**Kick-off: six-axis collaborative robot arm, 12 kg**

A contract manufacturer wants to load lathes and empty part trays with no fence between arm and people. It buys the arms, runs them two shifts a day and pays for its own repairs. Its fitters want to exchange a failed joint on site within two hours, with hand tools. We plan 800 arms a year.

**The work.** The arm carries 12 kg, gripper included. With the tool pointing straight down, it must put the tool face 1,100 mm from the base axis, at any height from the mounting face to 600 mm above it. Base, shoulder and elbow need at least 100°/s, and the three wrist axes 200°/s. Base and tool turn at least 300° either way from zero. Repeatability is ±0.05 mm.

**People.** The arm must notice a light push anywhere along its length and stop, to ISO 10218-1, performance level d. Operators teach it by leading the wrist by hand, with up to 150 N. It must not sag when the power fails.

**The site.** There is no floor space for a cabinet. Everything except our 48 V adapter, which gives 500 W steadily and 1.4 kW in short peaks, stays within a 330 mm square on the stand. The stands have four M12 threads and two 8 mm pins on a 260 mm circle. Grippers follow ISO 9409-1-50-4-M6. Expect coolant splash and dust (IP54) and 5 to 40 °C. Target mass is 43 kg, so that two fitters can carry the arm between cells.

**Money and means.** Factory cost should stay under €9,000, and tooling for the whole arm under €300,000. We are a machining and assembly firm and buy in raw parts and tools. Four fitters build the whole year's output, which gives them about eight hours per arm.

**Design reasoning**

**How long, and how strong**

I start with the far corner of the work. I want the tool axis set to one side of the forearm, for reasons below, and 150 mm does it. With the tool down at 1,100 mm, the wrist pitch axis then lies √(1100² − 150²) = 1,090 mm out in the arm's plane. The flange sits 100 mm below that axis and the shoulder 350 mm above the stand, so the highest target puts the wrist 600 + 100 − 350 = 350 mm above the shoulder. That is 1,145 mm away. Links adding up to 1,150 mm would just get there, but with the elbow almost straight, where it loses control of outward motion. I take 760 + 540 = 1,300 mm, and the elbow stays bent by 57°. Fully stretched, the flange is √(1400² + 150²) = 1,408 mm from the shoulder.

Stretched level is the load case for the big drives. The payload asks 118 N × 1.4 m = 165 Nm of the shoulder. The arm's own weight adds about 150 Nm, an estimate, and I reckon with 160, for 325 Nm in all. The elbow holds about 113 Nm, of which 118 × 0.64 = 75 Nm is payload.

**Where the motors and the controller go**

Motors low in the arm, with belts, would lighten the links. But belts stretch, and a fitter would have to open several links to change one. I put a complete drive in each joint, built and run on the bench. It goes into its link as a cartridge and is held by one ring of screws. Bench building also lets four fitters work in parallel.

With no cabinet allowed, the controller goes into a bell-shaped base, Ø292 mm at the foot. Its boards stand on a floor plate that comes out downward. The panel sockets end 145 mm out, so base and sockets fit a 292 mm square.

An in-line wrist held in a fork would keep the payload on the forearm's axis, but the fork limits pitch. The sideways wrist can turn right round. Its price is a lever on forearm roll: √(150² + 250²) = 292 mm if the payload is centred 150 mm in front of the flange. That makes 34 Nm, which the drive carries easily.

**Gears, motors and what they leave over**

At 1,408 mm, 0.05 mm is an angle of 7 arc seconds. One arc minute of backlash in a planetary gear would be 0.4 mm. I buy strain-wave reducers with their own crossed roller bearings. The flexspline is fixed, so the motor turns ratio + 1 times per output turn. With 70 % efficiency:

| Axis | Gear | Rated torque | Peak limit | Speed |
|---|---|---|---|---|
| Base | 32, 120:1 | 279 Nm | 400 Nm | 120°/s |
| Shoulder | 40, 120:1 | 381 Nm | 400 Nm | 120°/s |
| Elbow | 25, 100:1 | 140 Nm | 194 Nm | 180°/s |
| Forearm roll | 20, 100:1 | 63 Nm | 102 Nm | 234°/s |
| Wrist pitch, tool roll | 17, 100:1 | 35 Nm | 60 Nm | 240°/s |

I would like size 32 at the shoulder too, but it bears 281 Nm without a pause and the arm asks for 325. The size 40 gear weighs 2.3 kg more. At wrist pitch, a payload centred 150 mm in front of the flange asks 118 × 0.25 = 30 Nm of the 35.

The 48 V supply fixes the windings. At 120°/s the shoulder motor turns at 253 rad/s and makes 253 × 0.14 / 1.5 = 24 V per phase, against the 27.7 V that 48 V can give. The other axes stay at or below 87 % as well.

Heat is the tighter limit, since a fan would let in dust and coolant. A shut motor bears about 16 kPa of shear in its air gap for long. The elbow's Ø55 × 26 mm rotor sees 12.9 kPa while holding. The shoulder's Ø70 × 26 mm rotor sees 19 kPa, so it may not hold the full load level indefinitely. The 35 A boards of the two big drives pass their heat through an aluminium plate and two posts to the drive's rear flange.

Spring-applied brakes hold when the power is off. The shoulder's gives 6 × 121 = 726 Nm at the joint and the elbow's 2.5 × 101 = 252 Nm, both about twice the static load or more, even with the payload centred 150 mm in front of the flange.

**Feeling a hand**

Motor current could stand in for a force sensor, but gear friction hides a light push. Each joint therefore gets a torque sensor between reducer and next link: a disc of 7075 aluminium whose inner and outer bolt rings are joined by beams. In stainless steel the six discs would weigh 3.6 kg; these weigh 1.3 kg. At the shoulder, 400 Nm on twelve beams at 69 mm radius is 483 N each, and the 6 × 7 mm beams see under 30 MPa from it. The base's disc is also tilted by the shoulder's 400 Nm. That puts 2 × 400 / (12 × 0.061) = 1,093 N on the worst of its 8 × 7 mm beams, or 84 MPa, and 400 Nm of turning adds 37 MPa. The other discs come to much the same, about a quarter of the alloy's yield strength of 480 MPa, except at wrist pitch. There forearm roll's 102 Nm tilts the disc, and its eight 4 × 4.5 mm beams see 130 MPa, plus 43 MPa from 60 Nm of turning. That is above the 160 MPa or so that 7075 bears in endless reversals, so these beams must be thickened unless a fatigue sum with the real load cycle clears them. Aluminium gives nearly three times as far as steel: the tilt lowers the stretched tool by about 0.3 mm, but the same load repeats it. Whatever rubs outside the sensor reads as a push. So the seams get soft lip seals that follow a 0.5 mm gap, and no cable runs outside.

**Links at 800 a year**

The cost aim settles this. Milled from solid, the upper arm needs a block of about 190 × 183 × 930 mm, or 87 kg of aluminium, for a shell with 4.5 mm walls. High-pressure die casting can't form cavities wider than their openings, and its tools would eat the budget. I cast the base and five links in A356 round sand cores, age them to T6, and machine only where something mates, mostly with 2 mm of stock.

Each link needs an opening to reach its screws or plugs. I cut off the outer corner along a slanted seam and close it with a moulded PC-ABS cover that snaps on over a sponge strip. The upper arm has one at each end, and the wrist's cap is screwed on, as it lies under the grip. Openings weaken a shell in twist, so a 4 mm cast web closes the upper arm under the tail of its lower cover.

The forearm's opening lies 200 mm from its root, too far to reach a ring of screws there. So it slides over a turned hub instead, held by ten radial M5 screws and two dowels, with a sprung band over them.

The cost aim also shapes the drives. Five gear sizes share two frames, each with its own bearings, seals, encoders and brake body. Each frame then comes to 2,400 drives a year. Carriers, flanges and hubs are turned from 6061, and shafts from 42CrMo4.

**Cables, grip and tool end**

A hardened tube runs through each drive, with an 18 mm bore in the large frame and 11 mm in the small. A power pair and a bus cable pass through and plug into each drive board, where the next length starts. The cores lie half a turn round the tube and back, which gives the slack for a full turn of the joint.

The grip sits on the wrist's far end from the tool. A hand's 150 N must not pass through the drive's circuit boards, so an aluminium cup over drive 6 carries it to that drive's rear flange.

**Building and mending**

Drives 1 to 4 enter from the seam, 5 and 6 through the cover openings. Base and controller go onto the shoulder, then upper arm, elbow, forearm and wrist follow, each bolted to the sensor before it, the forearm by way of its hub. Drive 6 goes in once the wrist is bolted on, since it would block those bolts. Grip and covers come last. For repair, the covers pull off without tools. Reducer, brake, seals and encoders come off a drive with hand tools.

**Check against the brief**

- Reach with the tool down: met; the wrist needs 1,145 mm of 1,300.
- 12 kg: met in rated torque if centred at the flange, with 325 of 381 Nm at the shoulder and 113 of 140 at the elbow. Centred 150 mm in front of it, the payload adds 18 Nm at full stretch, for 343 and 131 Nm. Those margins are too thin for an estimated arm weight, so I have to work both out from the model's masses; if the elbow then exceeds 140 Nm, it needs a stronger drive. Long holds need a heat run at the shoulder, at wrist pitch, whose small motor sees 19 kPa at 30 Nm, at the elbow, which at 131 Nm sees 12.9 × 131 / 113 = 15 kPa, and at forearm roll, which sees 14 kPa from the payload alone. The first two exceed the 16 kPa that a shut motor bears, so in long holds the controller closes the brake and cuts the motor's current.
- Speed: met, at 120°/s and 234°/s for the slowest of each group. Lifting the stretched arm at 120°/s asks 325 × 2.09 / 0.7 = 970 W plus the motor's losses, which only the adapter's short peak covers. The fastest stretched swings may ask slightly more than 400 Nm, and the controller then slows them.
- Turning range: met, 360° either way at base and tool. Cable life is to be tested.
- Two shifts a day: not shown. The life of reducers and bearings has to be worked out from the buyer's work cycle.
- Repeatability, IP54, 5 to 40 °C and the 500 W average: to be tested.
- Push detection: to be tested. Performance level d: missed so far, because the second processor and bus by which the safety module should check positions and torques independently aren't designed yet. Each torque sensor already has two gauge bridges with an amplifier each, since a fault in a single one would mislead both processors. The second processor and bus must be designed, and the whole assessed, before the arm works beside people; until then it runs only behind a fence.
- Leading by hand with 150 N: load path provided, to be tested.
- No sag without power: the brakes hold every axis, forearm roll with 121 Nm against 34 and wrist pitch with 71 against 30. The small drop while they close is to be tested.
- Footprint: missed so far. Base and controller keep to 292 mm square, but the hand-held stop unit lies outside. Straight plugs may reach past 330 mm, so the leads come with angled ones. If those take more than the 330 / 2 − 145 = 20 mm left beyond the sockets, the panel has to move inward, in a recess open at the top for the plugs. Whether the stop unit may lie outside, within the operator's reach, is a question for the buyer. Stand and tool patterns: met, with four M12 clearance holes and two 8 mm pin holes on 260 mm, and the standard's four M6 threads, two more, and a 6 mm pin hole on 50 mm.
- Mass: missed. I estimate 44.3 kg against 43. Reducers, motors and brakes alone are 18.7 kg. Two people can still carry it. Even so, 1.3 kg must still come out of the castings' walls, whose strength and stiffness have to be worked out again.
- Joint exchange in two hours: to be tested. The weak spot is that power plugs too large for a tube are wired on after threading.
- Factory cost, tooling and eight hours per arm: not costed; suppliers' prices and a timed first build must settle them before release. Cast links, snap covers and two shared frames serve them.

The model that follows doesn't yet have the second processor and bus, the thinner castings, thicker sensor beams at wrist pitch, a stronger elbow drive or a recess for the panel. I won't release it until the first two are in, and each of the others too unless its check shows that it isn't needed.

design.py (build123d, millimetres) builds the pieces and their assembly, and ends with product, the parts list, where each made piece names the folder of its shop programs. Its other words: bodies: what moves as one, the first standing still; joins: how the copies of a body hold; joints: a tree, each at 0 in the pose drawn; couples: gears, screws, belts and cables; cables: drawn only; order: each copy with the way it comes from, and how far; show: about six seconds of the product at work; stands: false if it is held, hung or bolted down; mounted: what a wall, door or bench holds; bends: pressed aside as the other moves; carries: the load of its use; yearly: how many are made in a year; spec: the ratings, loads, sizes and flows of such a product; drives: what moves each axis; tools: tool points with their payload; unit: two parts of one bought reducer or screw. Part 1 of 4:

FILE: design.py
"""Six-axis collaborative arm for 12 kg, with its controller in the base."""

import math
from functools import cache
from types import SimpleNamespace as Sizes

from build123d import *


# ---------------------------------------------------------------- Axes and pose
SHOULDER_HEIGHT, UPPER_ARM, FOREARM, WRIST_OFFSET = 350, 760, 540, 150
FLANGE_DROP = 100
TURN, LEAN, BEND = 15, 37.5, 91  # how far axes 1, 2 and 3 stand from their zero
SEAM_GAP = 0.5  # between two links
LEAD_IN = 0.5
PILOT_PLAY, SPIGOT_PLAY, GLUE_PLAY, PRESS, SOFT_PRESS = 0.04, 0.12, 0.04, 0.02, 0.09  # on the diameter
GASKET, SQUEEZED = 1, 0.7  # flat sponge, free and fitted
SEAL_PRESS, BUSH_PRESS = 0.2, 0.04  # of rubber seats and of sintered bushes, on the diameter
SEAM_GROOVE, LIP_TRAVEL = (2.5, 2.5), 0.5  # width and depth for a seam's seal, and how far its lip is bent back
SEAL_FOOT, LIP_HINGE, LIP_REACH = 1.5, (0.75, 1.75), 1.65  # that seal's square foot, the width and height of its lip's root, and how far the free lip stands out from the bore

# Socket screws by thread: head diameter, clearance hole, pitch
HEAD = {2: 3.8, 3: 5.5, 4: 7, 5: 8.5, 6: 10}
CLEAR = {2: 2.4, 3: 3.4, 4: 4.5, 5: 5.5, 6: 6.6, 12: 13.5}
PITCH = {2: 0.4, 3: 0.5, 4: 0.7, 5: 0.8, 6: 1}
SINK = 2.24  # ISO 10642: head over thread

# ---------------------------------------------------------------- Drives
# Two frames share bearings, brake, encoders and boards; five gear sizes are built on them.
LARGE = Sizes(name="L", bearing="6806", journal=30, inner_ring=33.8, outer_ring=38.2, bearing_d=42, rotor_seat=33.5, hub_seat=29.5, flats=27, shaft_bore=22, bush_d=24, seal_d=40,
              tube_d=20, tube_bore=18, tube_seal=(26, 4), brake_d=78, brake_h=20, brake_g=600, brake_screw=25, stud_pcd=70, encoder_d=86, encoder_flats=69, board_d=90, board_hole=18,
              magnet_ring=(41, 56), pole_pairs=64, amplifier_d=66, dowel=(4, 16), unit_screw=(3, 10), core=2.8, lay=4, outer_mouth=41, link_pitch=20)
SMALL = Sizes(name="S", bearing="6804", journal=20, inner_ring=23.8, outer_ring=28.2, bearing_d=32, rotor_seat=23.5, hub_seat=19.5, flats=18, shaft_bore=14, bush_d=16, seal_d=30,
              tube_d=13, tube_bore=11, tube_seal=(19, 3), brake_d=54, brake_h=14, brake_g=190, brake_screw=20, stud_pcd=47, encoder_d=66, encoder_flats=49, board_d=66, board_hole=14,
              magnet_ring=(19.5, 34.5), pole_pairs=32, amplifier_d=46, dowel=(3, 10), unit_screw=(2, 8), core=1.9, lay=2.4, outer_mouth=30, link_pitch=13)
BEARING_W, SEAL_W, FRONT_WALL, REAR_FLANGE, WAVE_SPRING, BUSH_L = 7, 4, 12, 10, 1, 10
SPIGOT_H, BOSS_H, BOSS_WALL, GENERATOR_H, TUBE_COLLAR, SLEEVE_WALL = 1.2, 3, 4, 11, 1.5, 0.5
GROMMET_L, GROMMET_WALL, HUB_LIP = 6, 1.2, 0.8
SET_SCREW, NECK_L, NECK_WALL = (3, 5), 5, 4.5  # two set screws in a neck hold the wave generator and each encoder hub
FLAT_PLAY = 0.2  # off the shaft's flats in the wave generator: the round seat centres it, and the set screws take up the play
UNIT_SEAT, SEAT_DOWEL, SEAT_DOWEL_OUT = 4.5, (3, 10), 4  # two screws close a drive on the bench, and a dowel clocks it in its link
EFFICIENCY = 0.7  # of a reducer
BOARD, THIN_BOARD, FOIL, STUD_L = 1.6, 1.2, 0.2, 6
ENCODER_GAP, BOARD_GAP = 10, 12  # brake to encoder board, and on to the drive board
RING_H, RING_FLANGE, CHIP_H, AIR_GAP = 1.5, 1.2, 0.9, 0.4  # a magnet ring, the hub behind it, and the chip that reads it
RING_GAP = CHIP_H + AIR_GAP
MOTOR_RING, OUTPUT_RING = RING_GAP - ENCODER_GAP, -ENCODER_GAP - THIN_BOARD - RING_GAP  # their faces, from the brake's back
POWER_WAY, BUS_WAY, SENSOR_WAY = 240, 120, 0  # where the cables lie round a drive's bore
STUD_AT, BRAKE_SCREW_AT, MOTOR_LEAD, BRAKE_LEAD, DOWEL_AT, SET_SCREW_AT = 60, 0, 90, 270, 90, (90, 270)  # angles
BUS_LEAD, SENSOR_LEAD, CORE_GAP, BEND_RADIUS = 2.5, 1.6, 0.1, 3.1  # the radius in diameters
PLUG_H, THIN_PLUG_H, POWER_PLUG_L, PLUG_L, THIN_PLUG_L, CLAMP_L = 3, 1.5, 9, 3, 2, 3  # a lying plug's axis above its board, and how far it stands out of its socket
MICRO_FIT_PEG, MICRO_FIT_H = (3, 4.6), 5.6  # Molex 43650: its peg's hole, how far that lies behind the mouth, and its height


def board_size(name, frame, core, **given):
    """A drive board, and the three ways from its hole over a clamp to a socket. core: of the power pair that runs through this drive."""
    def cable_way(angle, d, cores, lay, height, plug):
        clamp = math.ceil(lay + BEND_RADIUS * d + CLAMP_L / 2)
        return Sizes(angle=angle, d=d, sides=[(k - (cores - 1) / 2) * (d + CORE_GAP) for k in range(cores)], lay=lay, height=height, clamp=clamp, mouth=clamp + CLAMP_L / 2 + plug)

    return Sizes(name=name, frame=frame, **given, ways={"power": cable_way(POWER_WAY, core, 2, frame.lay, PLUG_H, POWER_PLUG_L), "bus": cable_way(BUS_WAY, BUS_LEAD, 1, frame.lay, PLUG_H, PLUG_L),
                                                        "sensor": cable_way(SENSOR_WAY, SENSOR_LEAD, 1, frame.lay + SENSOR_LEAD / 2, THIN_PLUG_H, THIN_PLUG_L)})


# amps: amplitude of the phase current; the motor's socket by its radius and the pitch of its poles
BOARD_L = board_size("L", LARGE, LARGE.core, amps=35, motor_at=39.4, motor_pitch=6.2)
BOARD_M = board_size("M", LARGE, SMALL.core, amps=25, motor_at=41, motor_pitch=3.5)
BOARD_S = board_size("S", SMALL, SMALL.core, amps=17, motor_at=29, motor_pitch=3.5)
# The bridges of board L give their heat to the rear flange, through pads, a plate and two posts.
BRIDGE_LEGS, FET_PITCH, FET_H = ((42, 38), (90, 31.5), (152, 38)), 7.5, 1  # angle, and radius of the outer transistor
HEAT_PAD, PAD_SQUEEZE, HEAT_PLATE_T, HEAT_POST_D, HEAT_POSTS = (14, 8, 1), 0.2, 3, 12, (53.5, (66, 114))
HEAT_PLATE = [(-8, 19), (8, 19), (15, 11), (40, 22), (40, 38), (27, 53.5), (13, 57), (13, 35), (-13, 35), (-13, 57), (-27, 53.5), (-42, 24), (-40, 10), (-18, 6)]
HEAT_PLATE_R, HEAT_PLATE_HOLE, HEAT_PLATE_AT = 2, 8, FET_H + HEAT_PAD[2] - PAD_SQUEEZE  # corners; round a standoff; from the drive board
HEAT_POST_L = LARGE.brake_h + ENCODER_GAP + THIN_BOARD + BOARD_GAP - HEAT_PLATE_AT - HEAT_PLATE_T


def drive_size(**given):
    """A gear size, with the heights of its stack: z = 0 is the reducer's back, +z the output. Torques are pairs: without a pause, and at peak; kt is the motor's Nm/A."""
    s = Sizes(**given)
    s.frame = s.board.frame
    s.dowel_pcd = given.get("dowel_pcd", s.race_pcd)
    s.recess = given.get("recess", 0)  # depth of a groove in the carrier's front wall, in which the stator's end turns lie
    s.stator_front = s.recess - FRONT_WALL - 1
    s.stator_rear = s.stator_front - s.stack - 2 * s.winding
    s.carrier_rear = s.stator_rear - 1
    s.brake_front = s.carrier_rear - REAR_FLANGE
    s.brake_rear = s.brake_front - s.frame.brake_h
    s.encoder_face = s.brake_rear - ENCODER_GAP
    s.board_face = s.encoder_face - THIN_BOARD - BOARD_GAP
    s.sensor_face = s.length + s.rim
    s.generator_front = s.length - 5
    s.generator_rear = s.generator_front - GENERATOR_H - NECK_L
    s.shaft_front, s.shaft_rear = s.generator_front - s.frame.tube_seal[1], s.brake_rear - 1 - NECK_L
    s.tube_front, s.tube_rear = s.length + BOSS_H + TUBE_COLLAR, s.brake_rear + OUTPUT_RING - RING_H - RING_FLANGE - NECK_L + HUB_LIP
    s.grommet_rear = s.length - 1 - GROMMET_L
    s.rear_pcd = (s.carrier_d + s.stator_d) / 2
    s.rated, s.peak = (math.floor(min(gear, min(motor, s.kt * s.board.amps) * (s.ratio + 1) * EFFICIENCY)) for gear, motor in zip(s.gear_nm, s.motor_nm))
    return s


SIZE40 = drive_size(size=40, board=BOARD_L, ratio=120, race_d=170, race_h=33, race_pcd=158, dowel_pcd=150, spline_d=135, spline_pcd=122, cup_d=102, length=51, gear_g=5400, screw=6, screws=12,
                    flange=7, carrier_d=130, stator_d=115, rotor_d=70, stack=26, winding=6, motor_g=(1130, 390), seat_ring=10, race_screw=50, spline_screw=16,
                    sensor_d=162, plate=7, rim=14, window=(66.5, 71.5), beam=6, link_pcd=152, link_screw=5, link_flange=10, link_bore=134,
                    gear_nm=(586, 802), motor_nm=(4.5, 9), kt=0.14, brake_nm=6)
SIZE32 = drive_size(size=32, board=BOARD_L, ratio=120, race_d=142, race_h=28, race_pcd=132, spline_d=110, spline_pcd=100, cup_d=82, length=42, gear_g=3100, screw=5, screws=12,
                    flange=8, carrier_d=120, stator_d=105, rotor_d=63, stack=25, winding=6, motor_g=(950, 330), seat_ring=18, race_screw=45, spline_screw=16,
                    sensor_d=156, plate=7, rim=14, window=(56, 66), beam=8, link_pcd=144, link_screw=6, link_flange=10, link_bore=128,
                    gear_nm=(281, 459), motor_nm=(3.3, 4.8), kt=0.14, brake_nm=5)
SIZE25 = drive_size(size=25, board=BOARD_M, ratio=100, race_d=110, race_h=22, race_pcd=102, spline_d=85, spline_pcd=77, cup_d=62, length=34, gear_g=1440, screw=4, screws=12,
                    flange=6, carrier_d=92, stator_d=80, rotor_d=55, stack=26, winding=5, recess=4, motor_g=(455, 270), seat_ring=15, race_screw=35, spline_screw=12,
                    sensor_d=122, plate=6, rim=12, window=(43.5, 50.5), beam=5, link_pcd=112, link_screw=5, link_flange=8, link_bore=98,
                    gear_nm=(140, 204), motor_nm=(2, 2.8), kt=0.11, brake_nm=2.5)
SIZE20 = drive_size(size=20, board=BOARD_S, ratio=100, race_d=90, race_h=18, race_pcd=84, spline_d=70, spline_pcd=62, cup_d=51, length=29, gear_g=890, screw=3, screws=12,
                    flange=5, carrier_d=76, stator_d=64, rotor_d=37, stack=16, winding=4, motor_g=(250, 70), seat_ring=13, race_screw=30, spline_screw=10,
                    sensor_d=94, plate=5, rim=10, window=(35, 39.5), beam=3.5, link_pcd=87, link_screw=3, link_flange=9, link_bore=76,
                    gear_nm=(64, 107), motor_nm=(0.9, 1.5), kt=0.085, brake_nm=1.2)
SIZE17 = drive_size(size=17, board=BOARD_S, ratio=100, race_d=80, race_h=17, race_pcd=74, spline_d=60, spline_pcd=54, cup_d=43, length=26, gear_g=630, screw=3, screws=8,
                    flange=4, carrier_d=67, stator_d=55, rotor_d=32, stack=14, winding=4, motor_g=(170, 40), seat_ring=0, race_screw=28, spline_screw=10,
                    sensor_d=86, plate=4.5, rim=8, window=(30.5, 35), beam=4, link_pcd=78, link_screw=3, link_flange=5, link_bore=68,
                    gear_nm=(51, 70), motor_nm=(0.5, 0.9), kt=0.085, brake_nm=0.7)
SIZES = (SIZE40, SIZE32, SIZE25, SIZE20, SIZE17)

# ---------------------------------------------------------------- Links
# Each link is symmetric about its YZ plane. A row steers its skin: inner edge (y, z), outer edge (y, z), half width, place of the widest line from the inner edge, fullness.
BASE_TOP, SHOULDER_SIDE, ARM_FOOT, ARM_HEAD, ELBOW_SIDE, ELBOW_END, FOREARM_SIDE, WRIST_FOOT = 126, 106, 131, 88, 74, 190, -86, -70
RED_RING, BAND_W, BAND_T = 5, 15, 0.5
FOREARM_START = ELBOW_END + SEAM_GAP + RED_RING
WRIST_SIDE = WRIST_OFFSET + FOREARM_SIDE - SEAM_GAP
SHOULDER = Sizes(wall=5, rows=(
    (94, BASE_TOP, -94, BASE_TOP, 94, 0.5, 2), (94, 170, -94, 170, 94, 0.5, 2), (94, 215, -94, 235, 94, 0.5, 2), (94, 240, -94, 317, 94, 0.5, 2),
    (95, 252, -81, 400, 92, 0.53, 2), (98, 258, -32, 439, 90, 0.53, 2), (102, 260, 35, 440, 90, 0.5, 2), (SHOULDER_SIDE, 260, SHOULDER_SIDE, 440, 90, 0.5, 2)))
ARM = Sizes(wall=4.5, rows=(
    (ARM_FOOT, 90, ARM_FOOT, -90, 90, 0.5, 2), (135, 90, 160, -90, 90, 0.5, 2), (140, 93, 203, -94, 93, 0.5, 2), (144, 103, 247, -73, 95, 0.55, 2.1), (144, 127, 271, 30, 84, 0.5, 2.3),
    (145, 182, 268, 150, 67, 0.5, 2.4), (145, 290, 259, 290, 59, 0.5, 2.4), (140, 430, 256, 430, 58, 0.5, 2.4), (130, 570, 254, 570, 61, 0.5, 2.4), (124, 640, 251, 680, 66, 0.5, 2.4),
    (116, 671, 247, 779, 73, 0.5, 2.3), (108, 682, 220, 839, 74, 0.52, 2.1), (98, 686, 148, 836, 75, 0.5, 2), (ARM_HEAD, 686, ARM_HEAD, 834, 74, 0.5, 2)))
ELBOW = Sizes(wall=4.5, rows=(
    (ELBOW_SIDE, 74, ELBOW_SIDE, -74, 74, 0.5, 2), (69, 74, 30, -76, 77, 0.5, 2), (63, 77, -19, -86, 76, 0.52, 2), (59, 84, -52, -50, 68, 0.52, 2),
    (57, 101, -61, 30, 63, 0.5, 2), (55, 138, -58, 115, 57, 0.5, 2), (53, ELBOW_END, -53, ELBOW_END, 53, 0.5, 2)))
FORE = Sizes(wall=4, rows=(
    (-52.5, FOREARM_START, 52.5, FOREARM_START, 52.5, 0.5, 2), (-52.5, 270, 52.5, 270, 52.5, 0.5, 2), (-49, 370, 47, 370, 48, 0.5, 2), (-48, 430, 45, 450, 47, 0.5, 2),
    (-50, 465, 46, 536, 52, 0.5, 2), (-57, 479, 45, 597, 58, 0.53, 2), (-70, 483, -25, 598, 57, 0.5, 2), (FOREARM_SIDE, 483, FOREARM_SIDE, 597, 57, 0.5, 2)))
WRIST = Sizes(wall=4, rows=(
    (WRIST_SIDE, -57, WRIST_SIDE, 57, 57, 0.5, 2), (60, -57, 38, 57, 54, 0.5, 2), (55, -57, -15, 57, 50.5, 0.5, 2), (51, -59, -49, 45, 50, 0.5, 2),
    (49.5, -62, -50, -10, 50, 0.5, 2), (49.5, -66, -49.5, -45, 49.5, 0.5, 2), (49, WRIST_FOOT, -49, WRIST_FOOT, 49, 0.5, 2)))

# A cover's seam as seen along X, from beyond its tip to beyond its round end; the way it comes off; where its hooks stand along the seam
COVER_WALL, COVER_GAP = 2.5, 1.2
STRIP, STUCK = 1.8, COVER_GAP / 2 + 0.05  # a seal's free height, and where its sticky side lies from the seam
SHOULDER_COVER = Sizes(link=SHOULDER, seam=((-110, 199), (-84, 206), (-48, 238), (-11, 305), (2, 385), (12, 460)), off=156, hooks=(0.42, 0.72))
LOWER_COVER = Sizes(link=ARM, seam=((275, 246), (256, 238), (245, 190), (239, 100), (225, 15), (207, -60), (190, -105)), off=-10, hooks=(0.36, 0.7))
UPPER_COVER = Sizes(link=ARM, seam=((266, 570), (246, 582), (227, 630), (210, 700), (202, 770), (196, 850)), off=12, hooks=(0.42, 0.74))
ELBOW_COVER = Sizes(link=ELBOW, seam=((-70, 112), (-52, 97), (-24, 50), (1, -5), (7, -50), (11, -100)), off=201, hooks=(0.36, 0.66))
FOREARM_COVER = Sizes(link=FORE, seam=((60, 400), (40, 412), (22, 435), (6, 480), (2, 540), (2, 610)), off=13, hooks=(0.52, 0.82))
WRIST_CAP = Sizes(link=WRIST, seam=((-60, -52), (-44, -48), (-25, -35), (0, 2), (25, 38), (42, 52), (56, 65)), off=90, hooks=())
HOOK_W, HOOK_T, HOOK_L, CATCH, BARB, RAMP = 6, 1.8, 15, 11, 0.7, 0.4  # snap hooks; the barb's back slopes at 60 degrees to the pull, so that it lets go
LUG_W, LUG_H, LUG_STOCK, LUG_CUTTER, LUG_DISC = 7, 5, 1.5, 5, (8, 3)  # what they catch on, milled on its face and underside
STOCK = 2  # on cast faces that are machined
SEAM_LIP = 6  # depth of the cast ring behind a seam's face
WEB_Y, WEB_Z, WEB_T, WEB_R = 218, (100, 250), 4, 20  # closes the upper arm's section under the tail of its lower cover
DOT_D, DOT_DEPTH, TICK_W, TICK_L, TICK_DEPTH = 2.5, 1.5, 2, 6, 0.7  # zero marks, on both sides of each seam
DEEP_DOTS = {"wrist": 4}  # where the cast skin falls away from the seam


def mouth(size, origin, out, sockets, sink, seal, wide=0):
    """Where a drive sits in its link: the seam face, how deep the outer race lies under it, the seal's circle, and a wider bore round the race that lets a tap's holder down to the seat."""
    face = Plane(origin, sockets, out)
    return Sizes(s=size, face=face, sink=sink, seal=seal, wide=wide, zero=face.offset(-sink - size.race_h), proud=size.sensor_face - size.race_h - sink)


JOINT1 = mouth(SIZE32, (0, 0, BASE_TOP), (0, 0, -1), (1, 0, 0), 6, 168, 160)
JOINT2 = mouth(SIZE40, (0, SHOULDER_SIDE, SHOULDER_HEIGHT), (0, 1, 0), (1, 0, 0), 10, 174.5)
JOINT3 = mouth(SIZE25, (0, ARM_HEAD, UPPER_ARM), (0, -1, 0), (0, 0, -1), 13, 136, 124)
JOINT4 = mouth(SIZE20, (0, 0, ELBOW_END), (0, 0, 1), (0, 1, 0), 18, 100.5, 98)
JOINT5 = mouth(SIZE17, (0, FOREARM_SIDE, FOREARM), (0, -1, 0), (0, 0, -1), 8, 91.5)
JOINT6 = mouth(SIZE17, (0, 0, WRIST_FOOT), (0, 0, -1), (0, 1, 0), 8, 91.5)
# The face of each torque sensor, as the next link has it
OUTPUT1 = Plane((0, 0, BASE_TOP - JOINT1.proud), (1, 0, 0), (0, 0, -1))
OUTPUT2 = Plane((0, SHOULDER_SIDE + JOINT2.proud, 0), (1, 0, 0), (0, 1, 0))
OUTPUT3 = Plane((0, ARM_HEAD - JOINT3.proud, 0), (-1, 0, 0), (0, -1, 0))
OUTPUT4 = Plane((0, 0, ELBOW_END + JOINT4.proud), (0, 1, 0), (0, 0, 1))
OUTPUT5 = Plane((0, WRIST_OFFSET + FOREARM_SIDE - JOINT5.proud, 0), (0, 0, 1), (0, -1, 0))
OUTPUT6 = Plane((0, 0, WRIST_FOOT - JOINT6.proud), (0, 1, 0), (0, 0, -1))
RING_WEB, RING_SPIGOT = 3, 3  # of the seam rings at axes 2 and 3
HUB_D, HUB_L, HUB_PLACES, HUB_SCREW_AT, HUB_SCREW, HUB_DOWEL = 96, 30, 12, 8, (5, 12), (6, 12)  # the forearm's spigot; ten screws and two dowels under the bright band

# ---------------------------------------------------------------- Base
BASE_R, NECK_R, BASE_WALL, FOOT = 146, 94, 5.5, 12
BELL_LOW, BELL_HIGH, BELL_R = 64, 104, 40  # corners of the flare, and their radius
POCKET_W, POCKET_AT, POCKET_FLOOR = 37, 134, 10
BOLT_PCD, SPOT_D, SPOT_DEPTH, BASE_PIN, PIN_DEPTH = 260, 24, 1.5, 8, 7  # for four M12 x 35 and two pins
PLATE_D, PLATE_T, PLATE_PCD, PLATE_SCREWS, OPENING = 222, 4, 211, 6, 196
FLOOR_SEAL, FLOOR_GROOVE = Sizes(seal=201.5, cord=1.5), (2, 1.2)
PANEL_X, PANEL_Z, PANEL_W, PANEL_H, PANEL_T = 131, 28, 102, 32, 3
PLATE_BOSS, PLATE_THREAD, PANEL_WALL, PANEL_THREAD = (13, 5), 7, 11, 6  # the threads lie outside the seals, and are blind
PANEL_SCREWS = [(u, v) for u in (-46.5, 46.5) for v in (-11, 11)]
PANEL_SOCKETS = {"power": (-29, 16), "network": (-8, 12), "signals": (11, 12), "stop": (30, 12)}  # place, thread
LOOP_SHIFT = {"power": 7, "network": -5, "signals": 5, "stop": 5}  # how far each lead's service loop leads it aside
LOCK_NUTS, LOCK_NUT_H = {16: 19, 12: 14}, 3  # across flats, by thread
STACK_W, STACK_D, REGEN_D = 130, 100, 40  # controller boards
STACK_STUDS = [(x, y) for x in (-60, 60) for y in (-45, 45)]
STACK_GAPS, FUSE_PEG, FUSE_AT = (10, 25, 20), 2.4, (32, -33)
RESISTOR, SAFETY = Sizes(y=-70, holes=90, height=20), Sizes(y=70, holes=64, height=32)  # braking resistor and safety module
UNIT_W, UNIT_FOOT, UNIT_FOOT_T = 24, 10, 4

# ---------------------------------------------------------------- Wrist cap, grip and tool end
CAP_R, CAP_TOP, CAP_WALL, CAP_SKIRT = 41, 56, 2.2, 12
CAP_GUTTER = 0.3  # between the grip and the highest place of the cap's rim; it drains to both sides
CAP_BLUNT = 0.15  # where the skirt runs out flat, its edge stands back by this share of the height it lacks, and so stays blunt
CUP_D, CUP_LID, CUP_HOLE, CUP_LAP, CUP_SLOT, CUP_SCREW, CUP_SCREW_AT = 73, 4, 36, 10, (30, 7), (4, 10), (110, 180, 250)  # the grip's carrier
GRIP_FOOT = CAP_TOP + SQUEEZED
GRIP = ((38.5, GRIP_FOOT), (37, 66), (35.8, 77), (37.6, 87), (41.5, 97))  # radius, height
GRIP_WALL, GRIP_WEB, GRIP_RIM, SADDLE_R = 2.2, 85, 90, 150
LIGHT_H, LIGHT_D, TOP_D, TOP_EDGE, TOP_PEAK = 3.5, (71, 83), 76, 100.5, 102.5
KEY_Z, KEY_W, KEY_H, KEY_PLAY = 71, 28, 19, 0.3
TOP_KEY_D, TOP_KEYS, SWITCH_W, SWITCH_H = 10, (-16, 0, 16), 6, 4.3
KEY_PROUD = 0.6  # over the top's crown; a switch closes after 0.25
SIDE_SWITCH, SIDE_SWITCH_AT, SIDE_STEM, PIP_D, PIP_PLAY = (2.55, 4.5, 3.3), 27.7, 3.4, 3, 0.2  # Alps SKRT: body, its back, and from there to the stem's end; the key's pip
GRIP_PLATE_D, GRIP_PLATE_T, POST_D, PILOT_D, WELL_D, PEG_L = 71.8, 2.5, 5, 1.7, 4.8, 3
TOP_HOOK_AT, TOP_HOOK_W, TOP_HOOK_T, KEY_WEB = 29, 8, 2, 0.8
KEY_BOARD_Z, KEY_BOARD_D, LED_BOARD_D, GRIP_LEAD_AT, GRIP_LEAD_HOLE = 67, 63, 66, 13, 11
COLLAR_D, COLLAR_H, FLANGE_PLATE, FLANGE_SPIGOT = 96, 12, 2.5, 2.5  # from the last torque sensor's face
PORT_AT, PORT_W, PORT_TOP, PORT_FLOOR = 6.2, 16, 1.2, 40
FLANGE_D, FLANGE_PCD, FLANGE_RECESS, FLANGE_DEPTH = 63, 50, 31.5, 6  # ISO 9409-1-50-4-M6
FLANGE_PIN_AT, FLANGE_SCREW_AT = 90, (45, 135, -135, -45, 90, -90)  # from the pin of 6: the standard's four M6, and two more on its grid
FLANGE_DOWEL, FLANGE_DOWEL_IN = (3, 20), 6  # from the last torque sensor through collar and flange
FLANGE_FACE = FLANGE_DROP + WRIST_FOOT - JOINT6.proud
TOOL_BOARD_D, TOOL_BOARD_FLATS, TOOL_BOARD_PCD, SPACER = 60, 52, 41, 2.5


# ================================================================ Ways of drawing
def polar(r, angle, z=0):
    return r * math.cos(math.radians(angle)), r * math.sin(math.radians(angle)), z


def circle_of(pcd, count, start=None):
    """Points of a bolt circle; the first lies half a pitch from +X."""
    return [polar(pcd / 2, (180 / count if start is None else start) + k * 360 / count)[:2] for k in range(count)]


def radial(r, angles, z):
    """Planes on a cylinder, z outward."""
    return [Plane(polar(r, angle, z), (0, 0, 1), polar(1, angle)) for angle in angles]


def broken(points):
    """A half section (r, z); a third number breaks that corner with a chamfer."""
    out = []
    for before, here, after in zip(points[-1:] + points[:-1], points, points[1:] + points[:1]):
        for other in (before, after) if len(here) > 2 else (None,):
            share = here[2] / math.dist(here[:2], other[:2]) if other else 0
            out.append(tuple(a + (b - a) * share for a, b in zip(here[:2], other or here)))
    return out


def turned(points, on=Plane.XY, mode=Mode.ADD):
    """Revolves a half section about the z of a plane."""
    with BuildSketch(Plane(on.origin, on.x_dir, -on.y_dir)) as half:
        with BuildLine():
            Polyline(*broken(points), close=True)
        make_face()
    return revolve(half.sketch, Axis(on.origin, on.z_dir), mode=mode)


def ring(inside, outside, z0, z1, on=Plane.XY, mode=Mode.ADD):
    return turned([(inside / 2, z0), (outside / 2, z0), (outside / 2, z1), (inside / 2, z1)], on, mode)


def drilled(points, d, z0, z1, on=Plane.XY, mode=Mode.SUBTRACT):
    with BuildSketch(on.offset(z0)) as holes:
        with Locations(*points):
            Circle(d / 2)
    return extrude(holes.sketch, z1 - z0, mode=mode)


def tapped(points, m, z0, z1, on=Plane.XY):
    """Blind threads from z0 to z1, with their core holes three pitches deeper."""
    drilled(points, m, z0, z1, on)
    drilled(points, m - PITCH[m], z0, z1 + math.copysign(3 * PITCH[m], z1 - z0), on)


def countersunk(points, m, on, depth):
    """Holes for ISO 10642 screws, from the plane downward."""
    rim, hole = SINK * m / 2 + 0.1, CLEAR[m] / 2
    for at in points:
        turned([(0, 0.5), (rim + 0.5, 0.5), (hole, hole - rim), (hole, -depth), (0, -depth)], on.shift_origin(on.from_local_coords(at)), Mode.SUBTRACT)


# ================================================================ Skins
def blend(rows, u):
    """The row at u (0 to 1) of the cubic B-spline that the rows steer."""
    spans = len(rows) - 3
    knots = [0] * 3 + [k / spans for k in range(spans + 1)] + [1] * 3
    first = min(max(int(u * spans), 0), spans - 1)
    near = list(rows[first:first + 4])
    for level in (1, 2, 3):
        for j in range(3, level - 1, -1):
            t = (u - knots[first + j]) / (knots[first + j + 4 - level] - knots[first + j])
            near[j] = [a + (b - a) * t for a, b in zip(near[j - 1], near[j])]
    return near[3]


@cache
def station(rows, u, wall):
    """Inner edge, widest line, outer edge, half width and fullness at u, that far inside the skin."""
    def edges(row):
        inner, outer = Vector(0, *row[:2]), Vector(0, *row[2:4])
        return inner, inner + (outer - inner) * row[5], outer

    row, ahead = blend(rows, u), blend(rows, u + 1e-4)
    (inner, middle, outer), later = edges(row), edges(ahead)
    runs = [b - a for a, b in zip((inner, middle, outer), later)]
    inward = [run.cross(Vector(1, 0, 0)).normalized() for run in (runs[0], runs[2])]
    inward = [n * math.copysign(wall, n.dot(middle - edge)) for n, edge in zip(inward, (inner, outer))]
    inner, outer = inner + inward[0], outer + inward[1]
    across = (outer - inner).normalized()
    half = row[4] - wall * min(math.hypot(1, (ahead[4] - row[4]) / runs[1].length), 1.2)
    return inner, inner + across * (middle - inner).dot(across), outer, half, row[6]


def smooth_ring(points):
    """Control points of the closed curve through evenly turned points; through those of a circle it is that circle."""
    step = 2 * math.pi / len(points)
    handles = [(after - before) * (2 / 3 * math.tan(step / 4) / math.sin(step)) for before, after in zip(points[-1:] + points[:-1], points[1:] + points[:1])]
    return [q for k, p in enumerate(points) for q in (p - handles[k], p, p + handles[k])][1:] + [points[0] - handles[0], points[0]]


def lofted(spans):
    """A solid through closed curves. Each span is two of them for a straight run, or four for a cubic one."""
    arcs = range(0, len(spans[0][0]) - 1, 3)
    sides = [Face.make_bezier_surface([curve[k:k + 4] for curve in span]) for span in spans for k in arcs]
    ends = [Face(Wire([Edge.make_bezier(*curve[k:k + 4]) for k in arcs])) for curve in (spans[0][0], spans[-1][-1])]
    return Solid(Shell(sides + ends))


def section(inner, middle, outer, half, full):
    """A link's outline at one station."""
    turns = [polar(1, angle)[:2] for angle in range(0, 360, 30)]
    return smooth_ring([middle + (((inner if c > 0 else outer) - middle) * abs(c) + Vector(half * s, 0, 0)) * (abs(c) ** full + abs(s) ** full) ** (-1 / full) for c, s in turns])


@cache
def skin(rows, wall=0):
    """The solid that lies a wall's thickness inside a link's skin."""
    count = len(rows) - 3
    at = lambda k: section(*station(rows, k / count, wall))
    led = lambda k, way: [p + (a - b) * (way / 0.06) for p, a, b in zip(at(k), at(k + 0.01), at(k - 0.01))]
    return lofted([(at(k), led(k, 1), led(k + 1, -1), at(k + 1)) for k in range(count)])


def half_width(rows, point, wall=0):
    """How far to the side the skin lies at a point of the YZ plane; 0 outside it."""
    stations = [station(rows, k / 300, wall) for k in range(301)]
    offs = [(outer.Y - inner.Y) * (point.Z - inner.Z) - (outer.Z - inner.Z) * (point.Y - inner.Y) for inner, _, outer, _, _ in stations]
    for a, b, off_a, off_b in zip(stations, stations[1:], offs, offs[1:]):
        if off_a * off_b <= 0:
            inner, middle, outer, half, full = (p + (q - p) * (off_a / (off_a - off_b)) for p, q in zip(a, b))
            share = (point - middle).length / ((outer if (point - middle).dot(outer - middle) > 0 else inner) - middle).length
            if share < 1:
                return half * (1 - share ** full) ** (1 / full)
    return 0


def way_off(cover):
    return Vector(0, *polar(1, cover.off)[:2])


def on_seam(cover, u, lift=0):
    """A point of the seam as seen along X, lifted square to it toward the cover."""
    here, ahead = (Vector(0, *blend(cover.seam, v)) for v in (u, u + 1e-4))
    normal = (ahead - here).cross(Vector(1, 0, 0)).normalized()
    return here + normal * (lift if normal.dot(way_off(cover)) > 0 else -lift)


def beyond(cover, lift, reach=120):
    """All that lies on the cover's side of its seam."""
    line, far = [on_seam(cover, k / 20, lift) - Vector(reach, 0, 0) for k in range(21)], way_off(cover) * (reach + 80)
    side = Wire([Edge.make_spline(line), *Wire.make_polygon([line[-1], line[-1] + far, line[0] + far, line[0]], close=False).edges()])
    return Solid.extrude(Face(side), (2 * reach, 0, 0))


def seam_loop(cover, wall=0, lift=0, count=24):
    """Points round the seam, a wall's thickness inside the skin: up the +X side from the tip, and back."""
    width = lambda u: half_width(cover.link.rows, on_seam(cover, u, lift), wall)
    ends = []
    for outside in (0, 1):
        inside = 0.5
        for _ in range(20):
            u = (inside + outside) / 2
            inside, outside = (u, outside) if width(u) else (inside, u)
        ends.append(outside)
    along = [ends[0] + (ends[1] - ends[0]) * (1 - math.cos(k * math.pi / count)) / 2 for k in range(count + 1)]
    right = [on_seam(cover, u, lift) + Vector(width(u), 0, 0) for u in along]
    return right + [Vector(-p.X, p.Y, p.Z) for p in right[-2:0:-1]]


def hook_places(cover):
    """For each snap hook: a plane on the seam (x toward its lug, z the way off), the side of the link along y, and how far out it stands."""
    out, places = way_off(cover), []
    for u, other in (cover.hooks, cover.hooks[::-1]):
        at, chord = on_seam(cover, u), out.cross(Vector(1, 0, 0))
        toward = chord * math.copysign(1, chord.dot(on_seam(cover, other) - at))
        free = min(half_width(cover.link.rows, at + toward * a - out * b, cover.link.wall) for a in (-LUG_CUTTER, 0, 2) for b in (0, HOOK_L / 2, HOOK_L))
        places += [(Plane(at, toward, out), side, math.floor(free - LUG_CUTTER / 2 - 0.5)) for side in (1, -1)]
    return places


# ================================================================ Pieces of a drive, all
def race_holes(s):
    return circle_of(s.race_pcd, s.screws)


def spline_holes(s):
    return circle_of(s.spline_pcd, s.screws)


def link_holes(s):
    return circle_of(s.link_pcd, s.screws)


def dowel_hole(s):
    return [polar(s.link_pcd / 2, DOWEL_AT)[:2]]


def unit_holes(s):
    return circle_of(s.race_pcd, 2, 0)


def dowel_bores(s):
    """In the torque sensor, and in the piece that it carries. The rim of a small sensor is too thin for a press fit, so there the dowel is pressed into that piece."""
    tight, sliding = s.frame.dowel[0] - PRESS, s.frame.dowel[0] + PRESS
    return (tight, sliding) if s.frame is LARGE else (sliding, tight)


def seat_dowel_hole(s):
    return [polar(s.dowel_pcd / 2, DOWEL_AT)[:2]]


def post_holes():
    return [polar(HEAT_POSTS[0], angle)[:2] for angle in HEAT_POSTS[1]]


def cup_screw_planes(d):
    return radial(d / 2, CUP_SCREW_AT, SIZE17.carrier_rear - REAR_FLANGE / 2)


def set_screw_holes(seat, z):
    """Through a neck on a seat of that diameter."""
    for plane in radial(seat / 2 + NECK_WALL, SET_SCREW_AT, z):
        drilled([(0, 0)], SET_SCREW[0], 0, -seat / 2, plane)


def rear_holes(s):
    return circle_of(s.rear_pcd, 4)


def stud_holes(f):
    return circle_of(f.stud_pcd, 3, STUD_AT)


def brake_holes(f):
    return circle_of(f.stud_pcd, 3, BRAKE_SCREW_AT)


def amplifier_holes(f):
    return circle_of(f.amplifier_d - 7, 2, 90)


def carrier_section(s):
    f, seat = s.frame, s.stator_front - s.winding
    bearing, ledge, pilot = f.bearing_d / 2, f.outer_ring / 2 + 0.2, (s.spline_d + 2 - PILOT_PLAY) / 2
    return [(f.seal_d / 2, SPIGOT_H, LEAD_IN), (pilot, SPIGOT_H, 0.3), (pilot, 0), (s.race_d / 2, 0, LEAD_IN), (s.race_d / 2, -s.flange, LEAD_IN), (s.carrier_d / 2, -s.flange),
            (s.carrier_d / 2, s.carrier_rear, LEAD_IN), (s.stator_d / 2, s.carrier_rear, LEAD_IN), (s.stator_d / 2, seat), (s.stator_d / 2 - 1.5, seat), (s.stator_d / 2 - 1.5, -FRONT_WALL),
            (bearing, -FRONT_WALL, LEAD_IN), (bearing, BEARING_W - FRONT_WALL), (ledge, BEARING_W - FRONT_WALL), (ledge, SPIGOT_H - SEAL_W), (f.seal_d / 2, SPIGOT_H - SEAL_W)]


def coil_groove(s):
    """Inside and outside diameter of the room for the end turns, round the front bearing."""
    return s.rotor_d + 2, s.stator_d - 3


def make_stator_carrier(s):
    """Holds the stator, the front bearing and the shaft seal, and carries the reducer on its spigot."""
    with BuildPart() as carrier:
        turned(carrier_section(s))
        if s.recess:
            ring(*coil_groove(s), -FRONT_WALL, s.recess - FRONT_WALL, mode=Mode.SUBTRACT)
        drilled(race_holes(s), CLEAR[s.screw], 0, -s.flange)
        drilled(unit_holes(s), s.frame.unit_screw[0], 0, -s.flange)
        if s.seat_ring:
            drilled(seat_dowel_hole(s), SEAT_DOWEL[0] + PRESS, 0, -s.flange)
        tapped(rear_holes(s), 3, s.carrier_rear, s.carrier_rear + 8)
    return carrier.part


def rear_flange_section(s):
    f, front, floor = s.frame, s.carrier_rear, s.carrier_rear - BEARING_W - WAVE_SPRING
    bearing, ledge, pilot = f.bearing_d / 2, f.outer_ring / 2 + 0.2, (s.stator_d - 2 * PILOT_PLAY) / 2
    return [(bearing, front, LEAD_IN), (s.stator_d / 2 - 1.5, front), (s.stator_d / 2 - 1.5, front + 2), (pilot, front + 2, 0.3), (pilot, front), (s.carrier_d / 2, front, LEAD_IN),
            (s.carrier_d / 2, s.brake_front, LEAD_IN), (ledge, s.brake_front, LEAD_IN), (ledge, floor), (bearing, floor)]


def lead_notch(s):
    """Where the motor lead leaves: the centre of the notch's round end, and its width."""
    return min(s.stator_d / 2 - 4.5, s.frame.board_d / 2 - 3.5), 3 * s.frame.core + 3


CUP_THREAD = CUP_SCREW[1] - (CUP_D - SIZE17.carrier_d) / 2 + 1.5


def make_rear_flange(s):
    at, width = lead_notch(s)
    with BuildPart() as flange:
        turned(rear_flange_section(s))
        drilled(rear_holes(s), CLEAR[3], s.carrier_rear, s.brake_front)
        drilled(brake_holes(s.frame), 3, s.carrier_rear, s.brake_front)
        with BuildSketch(Plane.XY.offset(s.brake_front)):
            SlotCenterPoint(polar(at + 20, MOTOR_LEAD)[:2], polar(at, MOTOR_LEAD)[:2], width)
        extrude(amount=REAR_FLANGE + 2, mode=Mode.SUBTRACT)
        if s.board is BOARD_L:
            drilled(post_holes(), 4, s.carrier_rear + 2, s.brake_front)
        if s is SIZE17:
            for plane in cup_screw_planes(s.carrier_d):
                tapped([(0, 0)], CUP_SCREW[0], 0, -CUP_THREAD, plane)
    return flange.part


def journals(s):
    """Diameter and ends of the two ground seats: the front bearing slides over the seal's track and is bonded, the rear one is pressed on, k5."""
    return (s.frame.journal - 0.03, -FRONT_WALL, SPIGOT_H + 1), (s.frame.journal + 0.01, s.carrier_rear, s.carrier_rear - BEARING_W - 1)


def shaft_section(s, stock=0):
    """stock: what is left on the journals and the encoder's seat for grinding."""
    f, rotor, ((front_d, _, track), (rear_d, _, end_of_rear)) = s.frame, s.stator_front - s.winding, journals(s)
    front, rear, seat, hub, collar = front_d / 2 + stock, rear_d / 2 + stock, f.rotor_seat / 2, f.hub_seat / 2, s.stator_front - s.recess
    return [(f.shaft_bore / 2, s.shaft_front, 0.3), (hub, s.shaft_front, 0.3), (hub, track + 1), (front, track), (front, -FRONT_WALL), (seat, -FRONT_WALL), (seat, collar),
            (seat + 1.5, collar, 0.3), (seat + 1.5, rotor), (seat, rotor), (seat, s.carrier_rear, 0.3), (rear, s.carrier_rear), (rear, end_of_rear), (hub + stock, end_of_rear - 1),
            (hub + stock, s.shaft_rear, 0.3 + stock), (f.bush_d / 2, s.shaft_rear, 0.3), (f.bush_d / 2, s.shaft_rear + BUSH_L), (f.shaft_bore / 2, s.shaft_rear + BUSH_L)]


def shaft_flats(s):
    """From each end inward, and how far across: for the wave generator, and for the encoder hub and the brake disc."""
    return (s.shaft_front, s.generator_rear, s.frame.flats - FLAT_PLAY), (s.shaft_rear, s.brake_front, s.frame.flats)


def make_motor_shaft(s):
    with BuildPart() as shaft:
        turned(shaft_section(s))
        for end, root, flats in shaft_flats(s):
            with BuildSketch(Plane.XY.offset(end)):
                with Locations((0, flats / 2 + 2), (0, -flats / 2 - 2)):
                    Rectangle(s.frame.journal, 4)
            extrude(amount=root - end, mode=Mode.SUBTRACT)
    return shaft.part


def tube_section(s, stock=0):
    """stock: what is left for grinding."""
    f, seat = s.frame, s.length + BOSS_H
    r, bore = (f.tube_d - GLUE_PLAY) / 2, f.tube_bore / 2
    return [(bore, s.tube_front, 0.3), (r + 1.5, s.tube_front, 0.3), (r + 1.5, seat), (r + stock, seat), (r + stock, s.tube_rear, 0.3 + stock), (bore, s.tube_rear)]


def make_output_tube(s):
    """Bonded into the reducer's output, with which it comes out; takes the cables through, and the output's angle back to its encoder. Hardened and ground for its bush and seal."""
    with BuildPart() as tube:
        turned(tube_section(s))
    return tube.part


def make_cable_sleeve(s):
    """Shut in between the grommet and the lip of the output's encoder hub."""
    with BuildPart() as sleeve:
        ring(s.frame.tube_bore + SOFT_PRESS - 2 * SLEEVE_WALL, s.frame.tube_bore + SOFT_PRESS, s.tube_rear, s.grommet_rear)
    return sleeve.part


def make_grommet(f):
    """Guards the tube's mouth. It grips the torque sensor's lead, to whose hole it is slit with a knife; the power and bus cores run loose through it"""
    with BuildPart() as grommet:
        r = f.tube_bore / 2 + SEAL_PRESS
        turned([(0, 0), (r - 0.1, 0, LEAD_IN), (r, GROMMET_L), (0, GROMMET_L)])
        with BuildSketch() as opening:
            Circle(f.tube_bore / 2 - GROMMET_WALL)
            with Locations((f.lay / 2, 0)):
                Rectangle(f.tube_bore, f.tube_bore, align=(Align.MIN, Align.CENTER), mode=Mode.SUBTRACT)
            fillet(opening.vertices().group_by(Axis.X)[-1], 1)
        extrude(amount=GROMMET_L, mode=Mode.SUBTRACT)
        drilled([polar(f.lay + SENSOR_LEAD / 2, SENSOR_WAY)[:2]], SENSOR_LEAD, 0, GROMMET_L)
    return grommet.part


def motor_hub(f):
    """Section, seat and height of the set screws. z = 0 is the brake's back, here and for all that follows it."""
    bore, neck, lip, (inside, outside) = (f.hub_seat + PILOT_PLAY) / 2, f.hub_seat / 2 + NECK_WALL, f.bush_d / 2, (d / 2 for d in f.magnet_ring)
    stop, face, pilot = -1 - NECK_L, MOTOR_RING + RING_H, inside - GLUE_PLAY / 2
    return [(bore, -1, 0.3), (neck, -1, 0.3), (neck, stop), (outside, stop, 0.3), (outside, face), (pilot, face), (pilot, face - 1, 0.3), (lip, face - 1), (lip, stop), (bore, stop)], f.hub_seat, stop + NECK_L / 2


def output_hub(f):
    """It sits behind the encoder board. Its lip covers half of the sleeve's wall, so that the cables bear on the sleeve alone."""
    bore, neck, lip, (inside, outside) = f.tube_d / 2, f.tube_d / 2 + NECK_WALL, (f.tube_bore - SLEEVE_WALL) / 2, (d / 2 for d in f.magnet_ring)
    face, pilot = OUTPUT_RING - RING_H, inside - GLUE_PLAY / 2
    back, end = face - RING_FLANGE, face - RING_FLANGE - NECK_L
    return [(bore, face + 1, 0.3), (pilot, face + 1, 0.3), (pilot, face), (outside, face), (outside, back, 0.3), (neck, back), (neck, end, 0.3), (lip, end, 0.3), (lip, end + HUB_LIP), (bore, end + HUB_LIP)], f.tube_d, back - 2


def make_hub(section, seat, z):
    with BuildPart() as hub:
        turned(section)
        set_screw_holes(seat, z)
    return hub.part


def make_heat_plate():
    with BuildPart() as plate:
        with BuildSketch() as outline:
            Polygon(*HEAT_PLATE, align=None)
            fillet(outline.vertices(), HEAT_PLATE_R)
        extrude(amount=HEAT_PLATE_T)
        drilled(post_holes(), CLEAR[4], 0, HEAT_PLATE_T)
        drilled(stud_holes(LARGE)[:1], HEAT_PLATE_HOLE, 0, HEAT_PLATE_T)
    return plate.part


def make_heat_pad():
    """Drawn into the transistors."""
    with BuildPart() as pad:
        Box(*HEAT_PAD, align=(Align.CENTER, Align.CENTER, Align.MAX))
    return pad.part


def clamp_name(w):
    return f"Cable clamp {len(w.sides)}x{w.d:g}"


def make_cable_clamp(w):
    """A saddle that is soldered to the drive board, and its strap, as one piece"""
    width = 2 * w.sides[-1] + w.d
    with BuildPart() as clamp:
        Box(CLAMP_L, width + 2, w.height + w.d / 2 + 1, align=(Align.CENTER, Align.CENTER, Align.MIN))
        with BuildSketch(Plane.YZ):
            with Locations((0, w.height)):
                RectangleRounded(width + CORE_GAP, w.d + CORE_GAP, w.d / 2)
        extrude(amount=CLAMP_L, both=True, mode=Mode.SUBTRACT)
    return clamp.part


def sensor_bore(s):
    return s.frame.tube_d + 2 * BOSS_WALL + PILOT_PLAY

def sensor_section(s, stock=0):
    """stock: what is left in the bore and on the outside for the last cut."""
    bore, rim, outside, lead_in = sensor_bore(s) / 2 - stock, s.window[1] + 0.5, s.sensor_d / 2 + stock, LEAD_IN + stock
    return [(bore, s.length + s.plate), (rim, s.length + s.plate), (rim, s.sensor_face, 0.3), (outside, s.sensor_face, lead_in), (outside, s.length, lead_in), (bore, s.length, lead_in)]


def sensor_window(s):
    """Middle radius and width of the windows between the beams, and half the angle between the centres of their round ends."""
    r, width = sum(s.window) / 2, s.window[1] - s.window[0]
    return r, width, 180 / s.screws - math.degrees(math.asin((s.beam + width) / 2 / r))


def make_torque_sensor(s):
    """An inner and an outer bolt ring, joined by beams."""
    r, width, half = sensor_window(s)
    with BuildPart() as sensor:
        turned(sensor_section(s))
        with BuildSketch(Plane.XY.offset(s.length)):
            with BuildLine(mode=Mode.PRIVATE) as middle:
                CenterArc((0, 0), r, -half, 2 * half)
            with PolarLocations(0, s.screws, 180 / s.screws):
                SlotArc(middle.edge(), width)
        extrude(amount=s.plate, mode=Mode.SUBTRACT)
        drilled(spline_holes(s), CLEAR[s.screw], s.length, s.sensor_face)
        drilled(link_holes(s), s.link_screw, s.length, s.sensor_face)
        drilled(dowel_hole(s), dowel_bores(s)[0], s.length, s.sensor_face)
        drilled(amplifier_holes(s.frame), 2, s.length, s.sensor_face)
    return sensor.part


def make_round_board(d, hole, fixings, m, thickness, flats=0):
    with BuildPart() as board:
        with BuildSketch():
            Circle(d / 2)
            if flats:
                Rectangle(2 * d, flats, mode=Mode.INTERSECT)
            if hole:
                Circle(hole / 2, mode=Mode.SUBTRACT)
            with Locations(*fixings):
                Circle(m / 2 + 0.1, mode=Mode.SUBTRACT)
        extrude(amount=thickness)
    return board.part


def drive_board_blank(f):
    return make_round_board(f.board_d, f.board_hole, stud_holes(f), 3, BOARD)


def link_side(f, angle):
    return math.copysign(f.link_pitch / 2, 180 - angle)


def make_drive_board(board):
    """With a hole for the peg of each Micro-Fit socket. It is fitted face down."""
    f, (peg, behind) = board.frame, MICRO_FIT_PEG
    pegs = [polar(board.ways["power"].mouth + behind, -POWER_WAY)[:2], (f.outer_mouth - behind, -link_side(f, POWER_WAY))] * (f is SMALL)
    with BuildPart() as plate:
        add(drive_board_blank(f))
        for at in pegs:
            drilled([at], peg, 0, BOARD)
    return plate.part


def make_encoder_board(f):
    return make_round_board(f.encoder_d, f.tube_d + 2, stud_holes(f), 3, THIN_BOARD, f.encoder_flats)


def make_amplifier_board(f):
    return make_round_board(f.amplifier_d, f.tube_d + 2 * BOSS_WALL, amplifier_holes(f), 2, THIN_BOARD)


# ---------------------------------------------------------------- Bought for a drive
def roller_track(s, play):
    """The crossed rollers, drawn as one V on the inner race."""
    r, z = s.spline_d / 2 + play, s.race_h / 2 + 2
    return [(r, z + 3 + play), (r + 3 + play, z), (r, z - 3 - play)]


def make_flexspline(s):
    """The hat-shaped flexspline with the outer race."""
    bore, cup = s.spline_d / 2 + 0.03, s.cup_d / 2
    with BuildPart() as fixed:
        turned([(s.spline_d / 2 + 1, 0), (s.race_d / 2, 0, LEAD_IN), (s.race_d / 2, s.race_h, LEAD_IN), (bore, s.race_h), *roller_track(s, 0.03), (bore, 2.3), (cup, 2.3),
                (cup, s.generator_front), (cup - 0.8, s.generator_front), (cup - 0.8, 1.5), (s.spline_d / 2 + 1, 1.5)])
        drilled(race_holes(s), CLEAR[s.screw], 0, s.race_h)
        drilled(unit_holes(s), CLEAR[s.frame.unit_screw[0]], 0, UNIT_SEAT)
        drilled(unit_holes(s), HEAD[s.frame.unit_screw[0]] + 0.5, UNIT_SEAT, s.race_h)
        if not s.seat_ring:
            drilled(seat_dowel_hole(s), SEAT_DOWEL[0] + PRESS, s.race_h, s.race_h - SEAT_DOWEL_OUT - 1)
    return fixed.part


def spline_thread(s):
    return s.spline_screw - s.plate + 2


def make_circular_spline(s):
    """The rigid ring with the inner race and an output plate."""
    r, cup, bore = s.spline_d / 2, s.cup_d / 2, s.frame.tube_d / 2
    with BuildPart() as output:
        turned([(bore, s.length + BOSS_H, 0.3), (bore + BOSS_WALL, s.length + BOSS_H, LEAD_IN), (bore + BOSS_WALL, s.length), (r, s.length, LEAD_IN), *roller_track(s, 0), (r, 3), (cup + 2, 3),
                (cup + 2, s.generator_front - GENERATOR_H), (cup + 0.05, s.generator_front - GENERATOR_H), (cup + 0.05, s.length - 4), (bore, s.length - 4)])
        drilled(spline_holes(s), s.screw, s.length, s.length - spline_thread(s))
    return output.part


def two_flats(f, play, z0, z1):
    with BuildSketch(Plane.XY.offset(z0)) as bore:
        Circle((f.hub_seat + play) / 2)
        Rectangle(2 * f.hub_seat, f.flats + play, mode=Mode.INTERSECT)
    return extrude(bore.sketch, z1 - z0, mode=Mode.SUBTRACT)


def make_wave_generator(s):
    """With a neck for its set screws, and a seat for the output tube's seal."""
    f, plug = s.frame, s.generator_front - GENERATOR_H
    with BuildPart() as generator:
        ring(f.tube_seal[0], s.cup_d - 1.7, s.shaft_front, s.generator_front)
        ring(0, s.cup_d - 1.7, plug, s.shaft_front)
        ring(0, f.hub_seat + 2 * NECK_WALL, s.generator_rear, plug)
        two_flats(f, PILOT_PLAY, s.generator_rear, s.shaft_front)
        set_screw_holes(f.hub_seat, s.generator_rear + NECK_L / 2)
    return generator.part


def make_stator(s):
    front, rear, core, coil = s.stator_front - s.winding, s.stator_rear + s.winding, (s.stator_d - GLUE_PLAY) / 2, s.stator_d / 2 - 2
    bore = s.rotor_d / 2 + 0.5
    with BuildPart() as stator:
        turned([(bore, front), (bore + 1.5, front), (bore + 1.5, s.stator_front, 1), (coil, s.stator_front, 1), (coil, front), (core, front, 0.3), (core, rear, 0.3), (coil, rear),
                (coil, s.stator_rear, 1), (bore + 1.5, s.stator_rear, 1), (bore + 1.5, rear), (bore, rear)])
    return stator.part


def make_rotor(s):
    bore, front, rear = (s.frame.rotor_seat + GLUE_PLAY) / 2, s.stator_front - s.winding, s.stator_rear + s.winding
    with BuildPart() as rotor:
        turned([(bore, rear, 0.3), (s.rotor_d / 2, rear), (s.rotor_d / 2, front), (bore, front, 0.3)])
    return rotor.part


def make_brake(f):
    """Cover plate, armature and magnet body round the disc's room."""
    bore, disc = f.hub_seat / 2 + 1, f.stud_pcd / 2 - 3
    with BuildPart() as brake:
        turned([(bore + 2, f.brake_h), (f.brake_d / 2, f.brake_h, 0.3), (f.brake_d / 2, 0, 0.3), (bore, 0), (bore, f.brake_h - 4.6), (disc, f.brake_h - 4.6), (disc, f.brake_h - 1.4), (bore + 2, f.brake_h - 1.4)])
        drilled(brake_holes(f), CLEAR[3], 0, f.brake_h)
        drilled(stud_holes(f), 3, 0, 7)
    return brake.part


def make_brake_disc(f):
    with BuildPart() as disc:
        ring(0, f.stud_pcd - 8, f.brake_h - 4.5, f.brake_h - 1.5)
        two_flats(f, 0.06, 0, f.brake_h)
    return disc.part


def make_turned(section):
    with BuildPart() as body:
        turned(section)
    return body.part


def make_ring(inside, outside, height):
    with BuildPart() as plain:
        ring(inside, outside, 0, height)
    return plain.part


def ball_track(f, play):
    """The balls, drawn as one ridge in the inner ring's groove."""
    r, z = f.inner_ring / 2 + play, BEARING_W / 2
    return [(r, z + 1.2), (r - 0.7, z + 0.5), (r - 0.7, z - 0.5), (r, z - 1.2)]


def make_bearing_inner_ring(f):
    with BuildPart() as inner:
        turned([(f.journal / 2, 0, 0.3), (f.journal / 2, BEARING_W, 0.3), (f.inner_ring / 2, BEARING_W), *ball_track(f, 0), (f.inner_ring / 2, 0)])
    return inner.part


def make_bearing_outer_ring(f):
    """With the balls and shields, which stand back from its faces."""
    bore, race, r = f.inner_ring / 2 + 0.02, f.outer_ring / 2, f.bearing_d / 2
    with BuildPart() as outer:
        turned([(race, 0), (r, 0, 0.3), (r, BEARING_W, 0.3), (race, BEARING_W), (race, BEARING_W - 0.3), (bore, BEARING_W - 0.3), *ball_track(f, 0.02), (bore, 0.3), (race, 0.3)])
    return outer.part


def make_shaft_seal(shaft, outside, width):
    """Its lip is drawn into the shaft."""
    lip, r, wall = shaft / 2 - 0.15, (outside + SEAL_PRESS) / 2, 0.3 * width
    with BuildPart() as seal:
        turned([(lip + 0.6, 0), (r, 0), (r, width), (r - wall, width), (r - wall, wall), (lip + 1.4, wall), (lip + 1.2, width - 0.5), (lip + 0.5, width - 0.5), (lip, width - wall)])
    return seal.part


def make_wave_spring(f):
    """Its crests are drawn into the bearing and into the flange."""
    r, strip, bite = f.bearing_d / 2, 0.3, 0.1
    low, high = -bite, WAVE_SPRING + bite - strip
    wave = [(-r, high), (-0.85 * r, high), (-0.6 * r, low), (-0.4 * r, low), (-0.1 * r, high)]
    wave += [(-x, z) for x, z in wave[::-1]]
    with BuildPart() as spring:
        with BuildSketch(Plane.XZ):
            with BuildLine():
                Polyline(*wave, *[(x, z + strip) for x, z in wave[::-1]], close=True)
            make_face()
        extrude(amount=r, both=True)
        ring(f.outer_ring + 0.5, f.bearing_d - 0.3, -1, WAVE_SPRING + 1, mode=Mode.INTERSECT)
    return spring.part


def make_tube_bush(f):
    return make_ring(f.tube_d + 0.05, f.bush_d + BUSH_PRESS, BUSH_L)


def make_gauge_foil(s):
    """Two full bridges of four strain gauges, one gauge on each of eight beams, on one foil that lies under the amplifiers."""
    with BuildPart() as foil:
        with BuildSketch():
            Circle(s.frame.amplifier_d / 2)
            for first in (0, 360 / s.screws):
                with PolarLocations(0, 2, first, 180):
                    Rectangle(2 * s.window[1] - 1, s.beam - 0.6)
            Circle(s.frame.tube_d / 2 + BOSS_WALL, mode=Mode.SUBTRACT)
            with Locations(*amplifier_holes(s.frame)):
                Circle(CLEAR[2] / 2, mode=Mode.SUBTRACT)
        extrude(amount=FOIL)
    return foil.part


# ---------------------------------------------------------------- Standard parts
def hexagon_socket(m, top, depth):
    with BuildSketch(Plane.XY.offset(top)) as socket:
        RegularPolygon({2: 1.5, 3: 2.5, 4: 3, 5: 4, 6: 5}[m] / 2, 6, major_radius=False)
    return extrude(socket.sketch, -depth, mode=Mode.SUBTRACT)


def make_cap_screw(m, length):
    with BuildPart() as screw:
        turned([(0, m), (HEAD[m] / 2, m, m / 10), (HEAD[m] / 2, 0), (m / 2, 0), (m / 2, -length, 0.12 * m), (0, -length)])
        hexagon_socket(m, m, 0.55 * m)
    return screw.part


def make_sunk_screw(m, length):
    with BuildPart() as screw:
        turned([(0, 0), (SINK * m / 2, 0), (m / 2, (1 - SINK) * m / 2), (m / 2, -length, m / 10), (0, -length)])
        hexagon_socket(m - 1, 0, 0.44 * m)
    return screw.part


def make_set_screw(m, length):
    with BuildPart() as screw:
        turned([(0, 0), (m / 2, 0, m / 10), (m / 2, -length, 0.12 * m), (0, -length)])
        hexagon_socket(m - 1, 0, 0.65 * m)
    return screw.part


def make_tapping_screw(length):
    with BuildPart() as screw:
        turned([(0, 1.8), (1.4, 1.8), (2.1, 1), (2.1, 0), (1.1, 0), (1.1, 1.8 - length), (0.2, -length), (0, -length)])
    return screw.part
